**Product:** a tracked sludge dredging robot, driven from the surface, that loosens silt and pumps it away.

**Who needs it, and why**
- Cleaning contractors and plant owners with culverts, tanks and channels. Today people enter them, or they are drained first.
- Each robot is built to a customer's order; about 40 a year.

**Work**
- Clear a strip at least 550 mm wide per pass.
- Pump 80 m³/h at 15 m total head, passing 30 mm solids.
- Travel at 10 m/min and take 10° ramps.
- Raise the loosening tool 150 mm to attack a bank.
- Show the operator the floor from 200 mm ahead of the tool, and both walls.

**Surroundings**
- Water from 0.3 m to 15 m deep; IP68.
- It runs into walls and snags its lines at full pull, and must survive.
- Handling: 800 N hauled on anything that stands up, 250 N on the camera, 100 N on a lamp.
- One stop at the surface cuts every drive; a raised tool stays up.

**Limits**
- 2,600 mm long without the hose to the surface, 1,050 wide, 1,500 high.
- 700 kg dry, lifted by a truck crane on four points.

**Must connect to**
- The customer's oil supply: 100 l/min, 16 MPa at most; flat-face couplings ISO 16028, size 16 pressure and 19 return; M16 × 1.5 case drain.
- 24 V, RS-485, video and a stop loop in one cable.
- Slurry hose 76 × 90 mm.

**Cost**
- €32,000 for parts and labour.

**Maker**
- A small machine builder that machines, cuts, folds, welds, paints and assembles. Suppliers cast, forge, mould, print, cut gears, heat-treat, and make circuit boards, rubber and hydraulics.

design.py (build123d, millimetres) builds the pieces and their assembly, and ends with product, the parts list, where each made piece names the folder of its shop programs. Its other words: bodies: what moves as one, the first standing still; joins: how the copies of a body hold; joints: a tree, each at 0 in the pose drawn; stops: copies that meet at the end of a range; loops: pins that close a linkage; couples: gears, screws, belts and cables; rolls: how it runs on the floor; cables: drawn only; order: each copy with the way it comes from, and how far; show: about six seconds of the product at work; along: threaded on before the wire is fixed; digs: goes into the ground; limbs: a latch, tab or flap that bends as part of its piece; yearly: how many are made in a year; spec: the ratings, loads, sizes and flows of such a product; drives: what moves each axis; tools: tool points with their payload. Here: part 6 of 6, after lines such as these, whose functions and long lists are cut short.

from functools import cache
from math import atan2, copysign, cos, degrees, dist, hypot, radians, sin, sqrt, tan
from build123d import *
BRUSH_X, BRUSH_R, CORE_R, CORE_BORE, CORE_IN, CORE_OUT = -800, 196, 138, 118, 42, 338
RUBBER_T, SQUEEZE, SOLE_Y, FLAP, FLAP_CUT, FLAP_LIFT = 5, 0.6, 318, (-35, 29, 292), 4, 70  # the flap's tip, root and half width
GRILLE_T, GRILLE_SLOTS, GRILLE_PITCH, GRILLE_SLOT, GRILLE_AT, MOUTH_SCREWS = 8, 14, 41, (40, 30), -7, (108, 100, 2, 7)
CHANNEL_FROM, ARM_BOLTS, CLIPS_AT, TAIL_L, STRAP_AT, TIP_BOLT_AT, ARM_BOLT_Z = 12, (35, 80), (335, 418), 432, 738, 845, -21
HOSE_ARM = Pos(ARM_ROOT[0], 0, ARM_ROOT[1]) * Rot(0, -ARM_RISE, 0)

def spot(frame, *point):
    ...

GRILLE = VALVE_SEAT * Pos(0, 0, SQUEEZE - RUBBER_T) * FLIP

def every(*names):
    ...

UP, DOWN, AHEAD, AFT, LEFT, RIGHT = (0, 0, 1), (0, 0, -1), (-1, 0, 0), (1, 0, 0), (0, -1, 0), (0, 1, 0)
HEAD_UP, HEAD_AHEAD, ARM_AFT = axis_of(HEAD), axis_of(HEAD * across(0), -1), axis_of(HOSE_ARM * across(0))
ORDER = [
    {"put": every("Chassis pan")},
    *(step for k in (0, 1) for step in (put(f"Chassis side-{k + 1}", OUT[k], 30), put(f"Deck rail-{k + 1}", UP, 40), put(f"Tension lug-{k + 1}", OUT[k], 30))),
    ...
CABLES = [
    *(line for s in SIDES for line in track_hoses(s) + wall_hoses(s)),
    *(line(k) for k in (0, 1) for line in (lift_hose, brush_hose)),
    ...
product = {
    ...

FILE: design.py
    "tools": [{"on": "Arm rim-1", "at": (BRUSH_X, 0, BRUSH_R), "payload_kg": 0}],
    "digs": every("Left tufts", "Right tufts", "Tine"),
    "cables": CABLES,
    "order": ORDER,
    "show": [
        {"light": True, "seconds": 0.5},
        {"move": {"head lift": 32, "camera tilt": 40, "camera roll": 60}, "seconds": 1.5},
        {"move": {"head lift": 0, "camera tilt": -35, "camera roll": 0, "left brush": 180, "right brush": 180, "impeller": 720}, "seconds": 1.5},
        {"move": {"left sprocket": 200, "right sprocket": 200, "left brush": 1080, "right brush": 1080, "impeller": 4320}, "seconds": 3, "steady": True},
    ],
    "spec": {
        "grams": 600000, "volts": 24, "ip": 68,
        "flows": [{"of": "water", "bar": 2, "in": spot(GRILLE, GRILLE_AT, GRILLE_PITCH / 2, GRILLE_T / 2), "out": spot(HOSE_ARM, STRAP_AT + 60, 0, 0), "bore": 30,
                   "open": {"foot valve": FLAP_LIFT}, "shut": {"foot valve": 0}}],
        "loads": [{"in": "Volute-1", "bar": 3}, {"in": "Valve block-1", "bar": 160}, {"on": "Lamp plate-1", "newtons": 400}, {"on": "Hose arm-1", "newtons": 400}, {"on": "Camera drum-1", "newtons": 250},
                  # A haul on the gantry, and the tracks' whole pull on a snagged hose, a snagged umbilical or the nozzle
                  {"on": "Lamp plate-1", "newtons": 800, "way": AHEAD}, {"on": "Pipe tail-1", "newtons": 4000, "way": ARM_AFT}, {"on": "Tow eye-1", "newtons": 4000, "way": AFT},
                  {"on": "Nozzle rim-1", "newtons": 4000, "way": AFT}],
    },
}
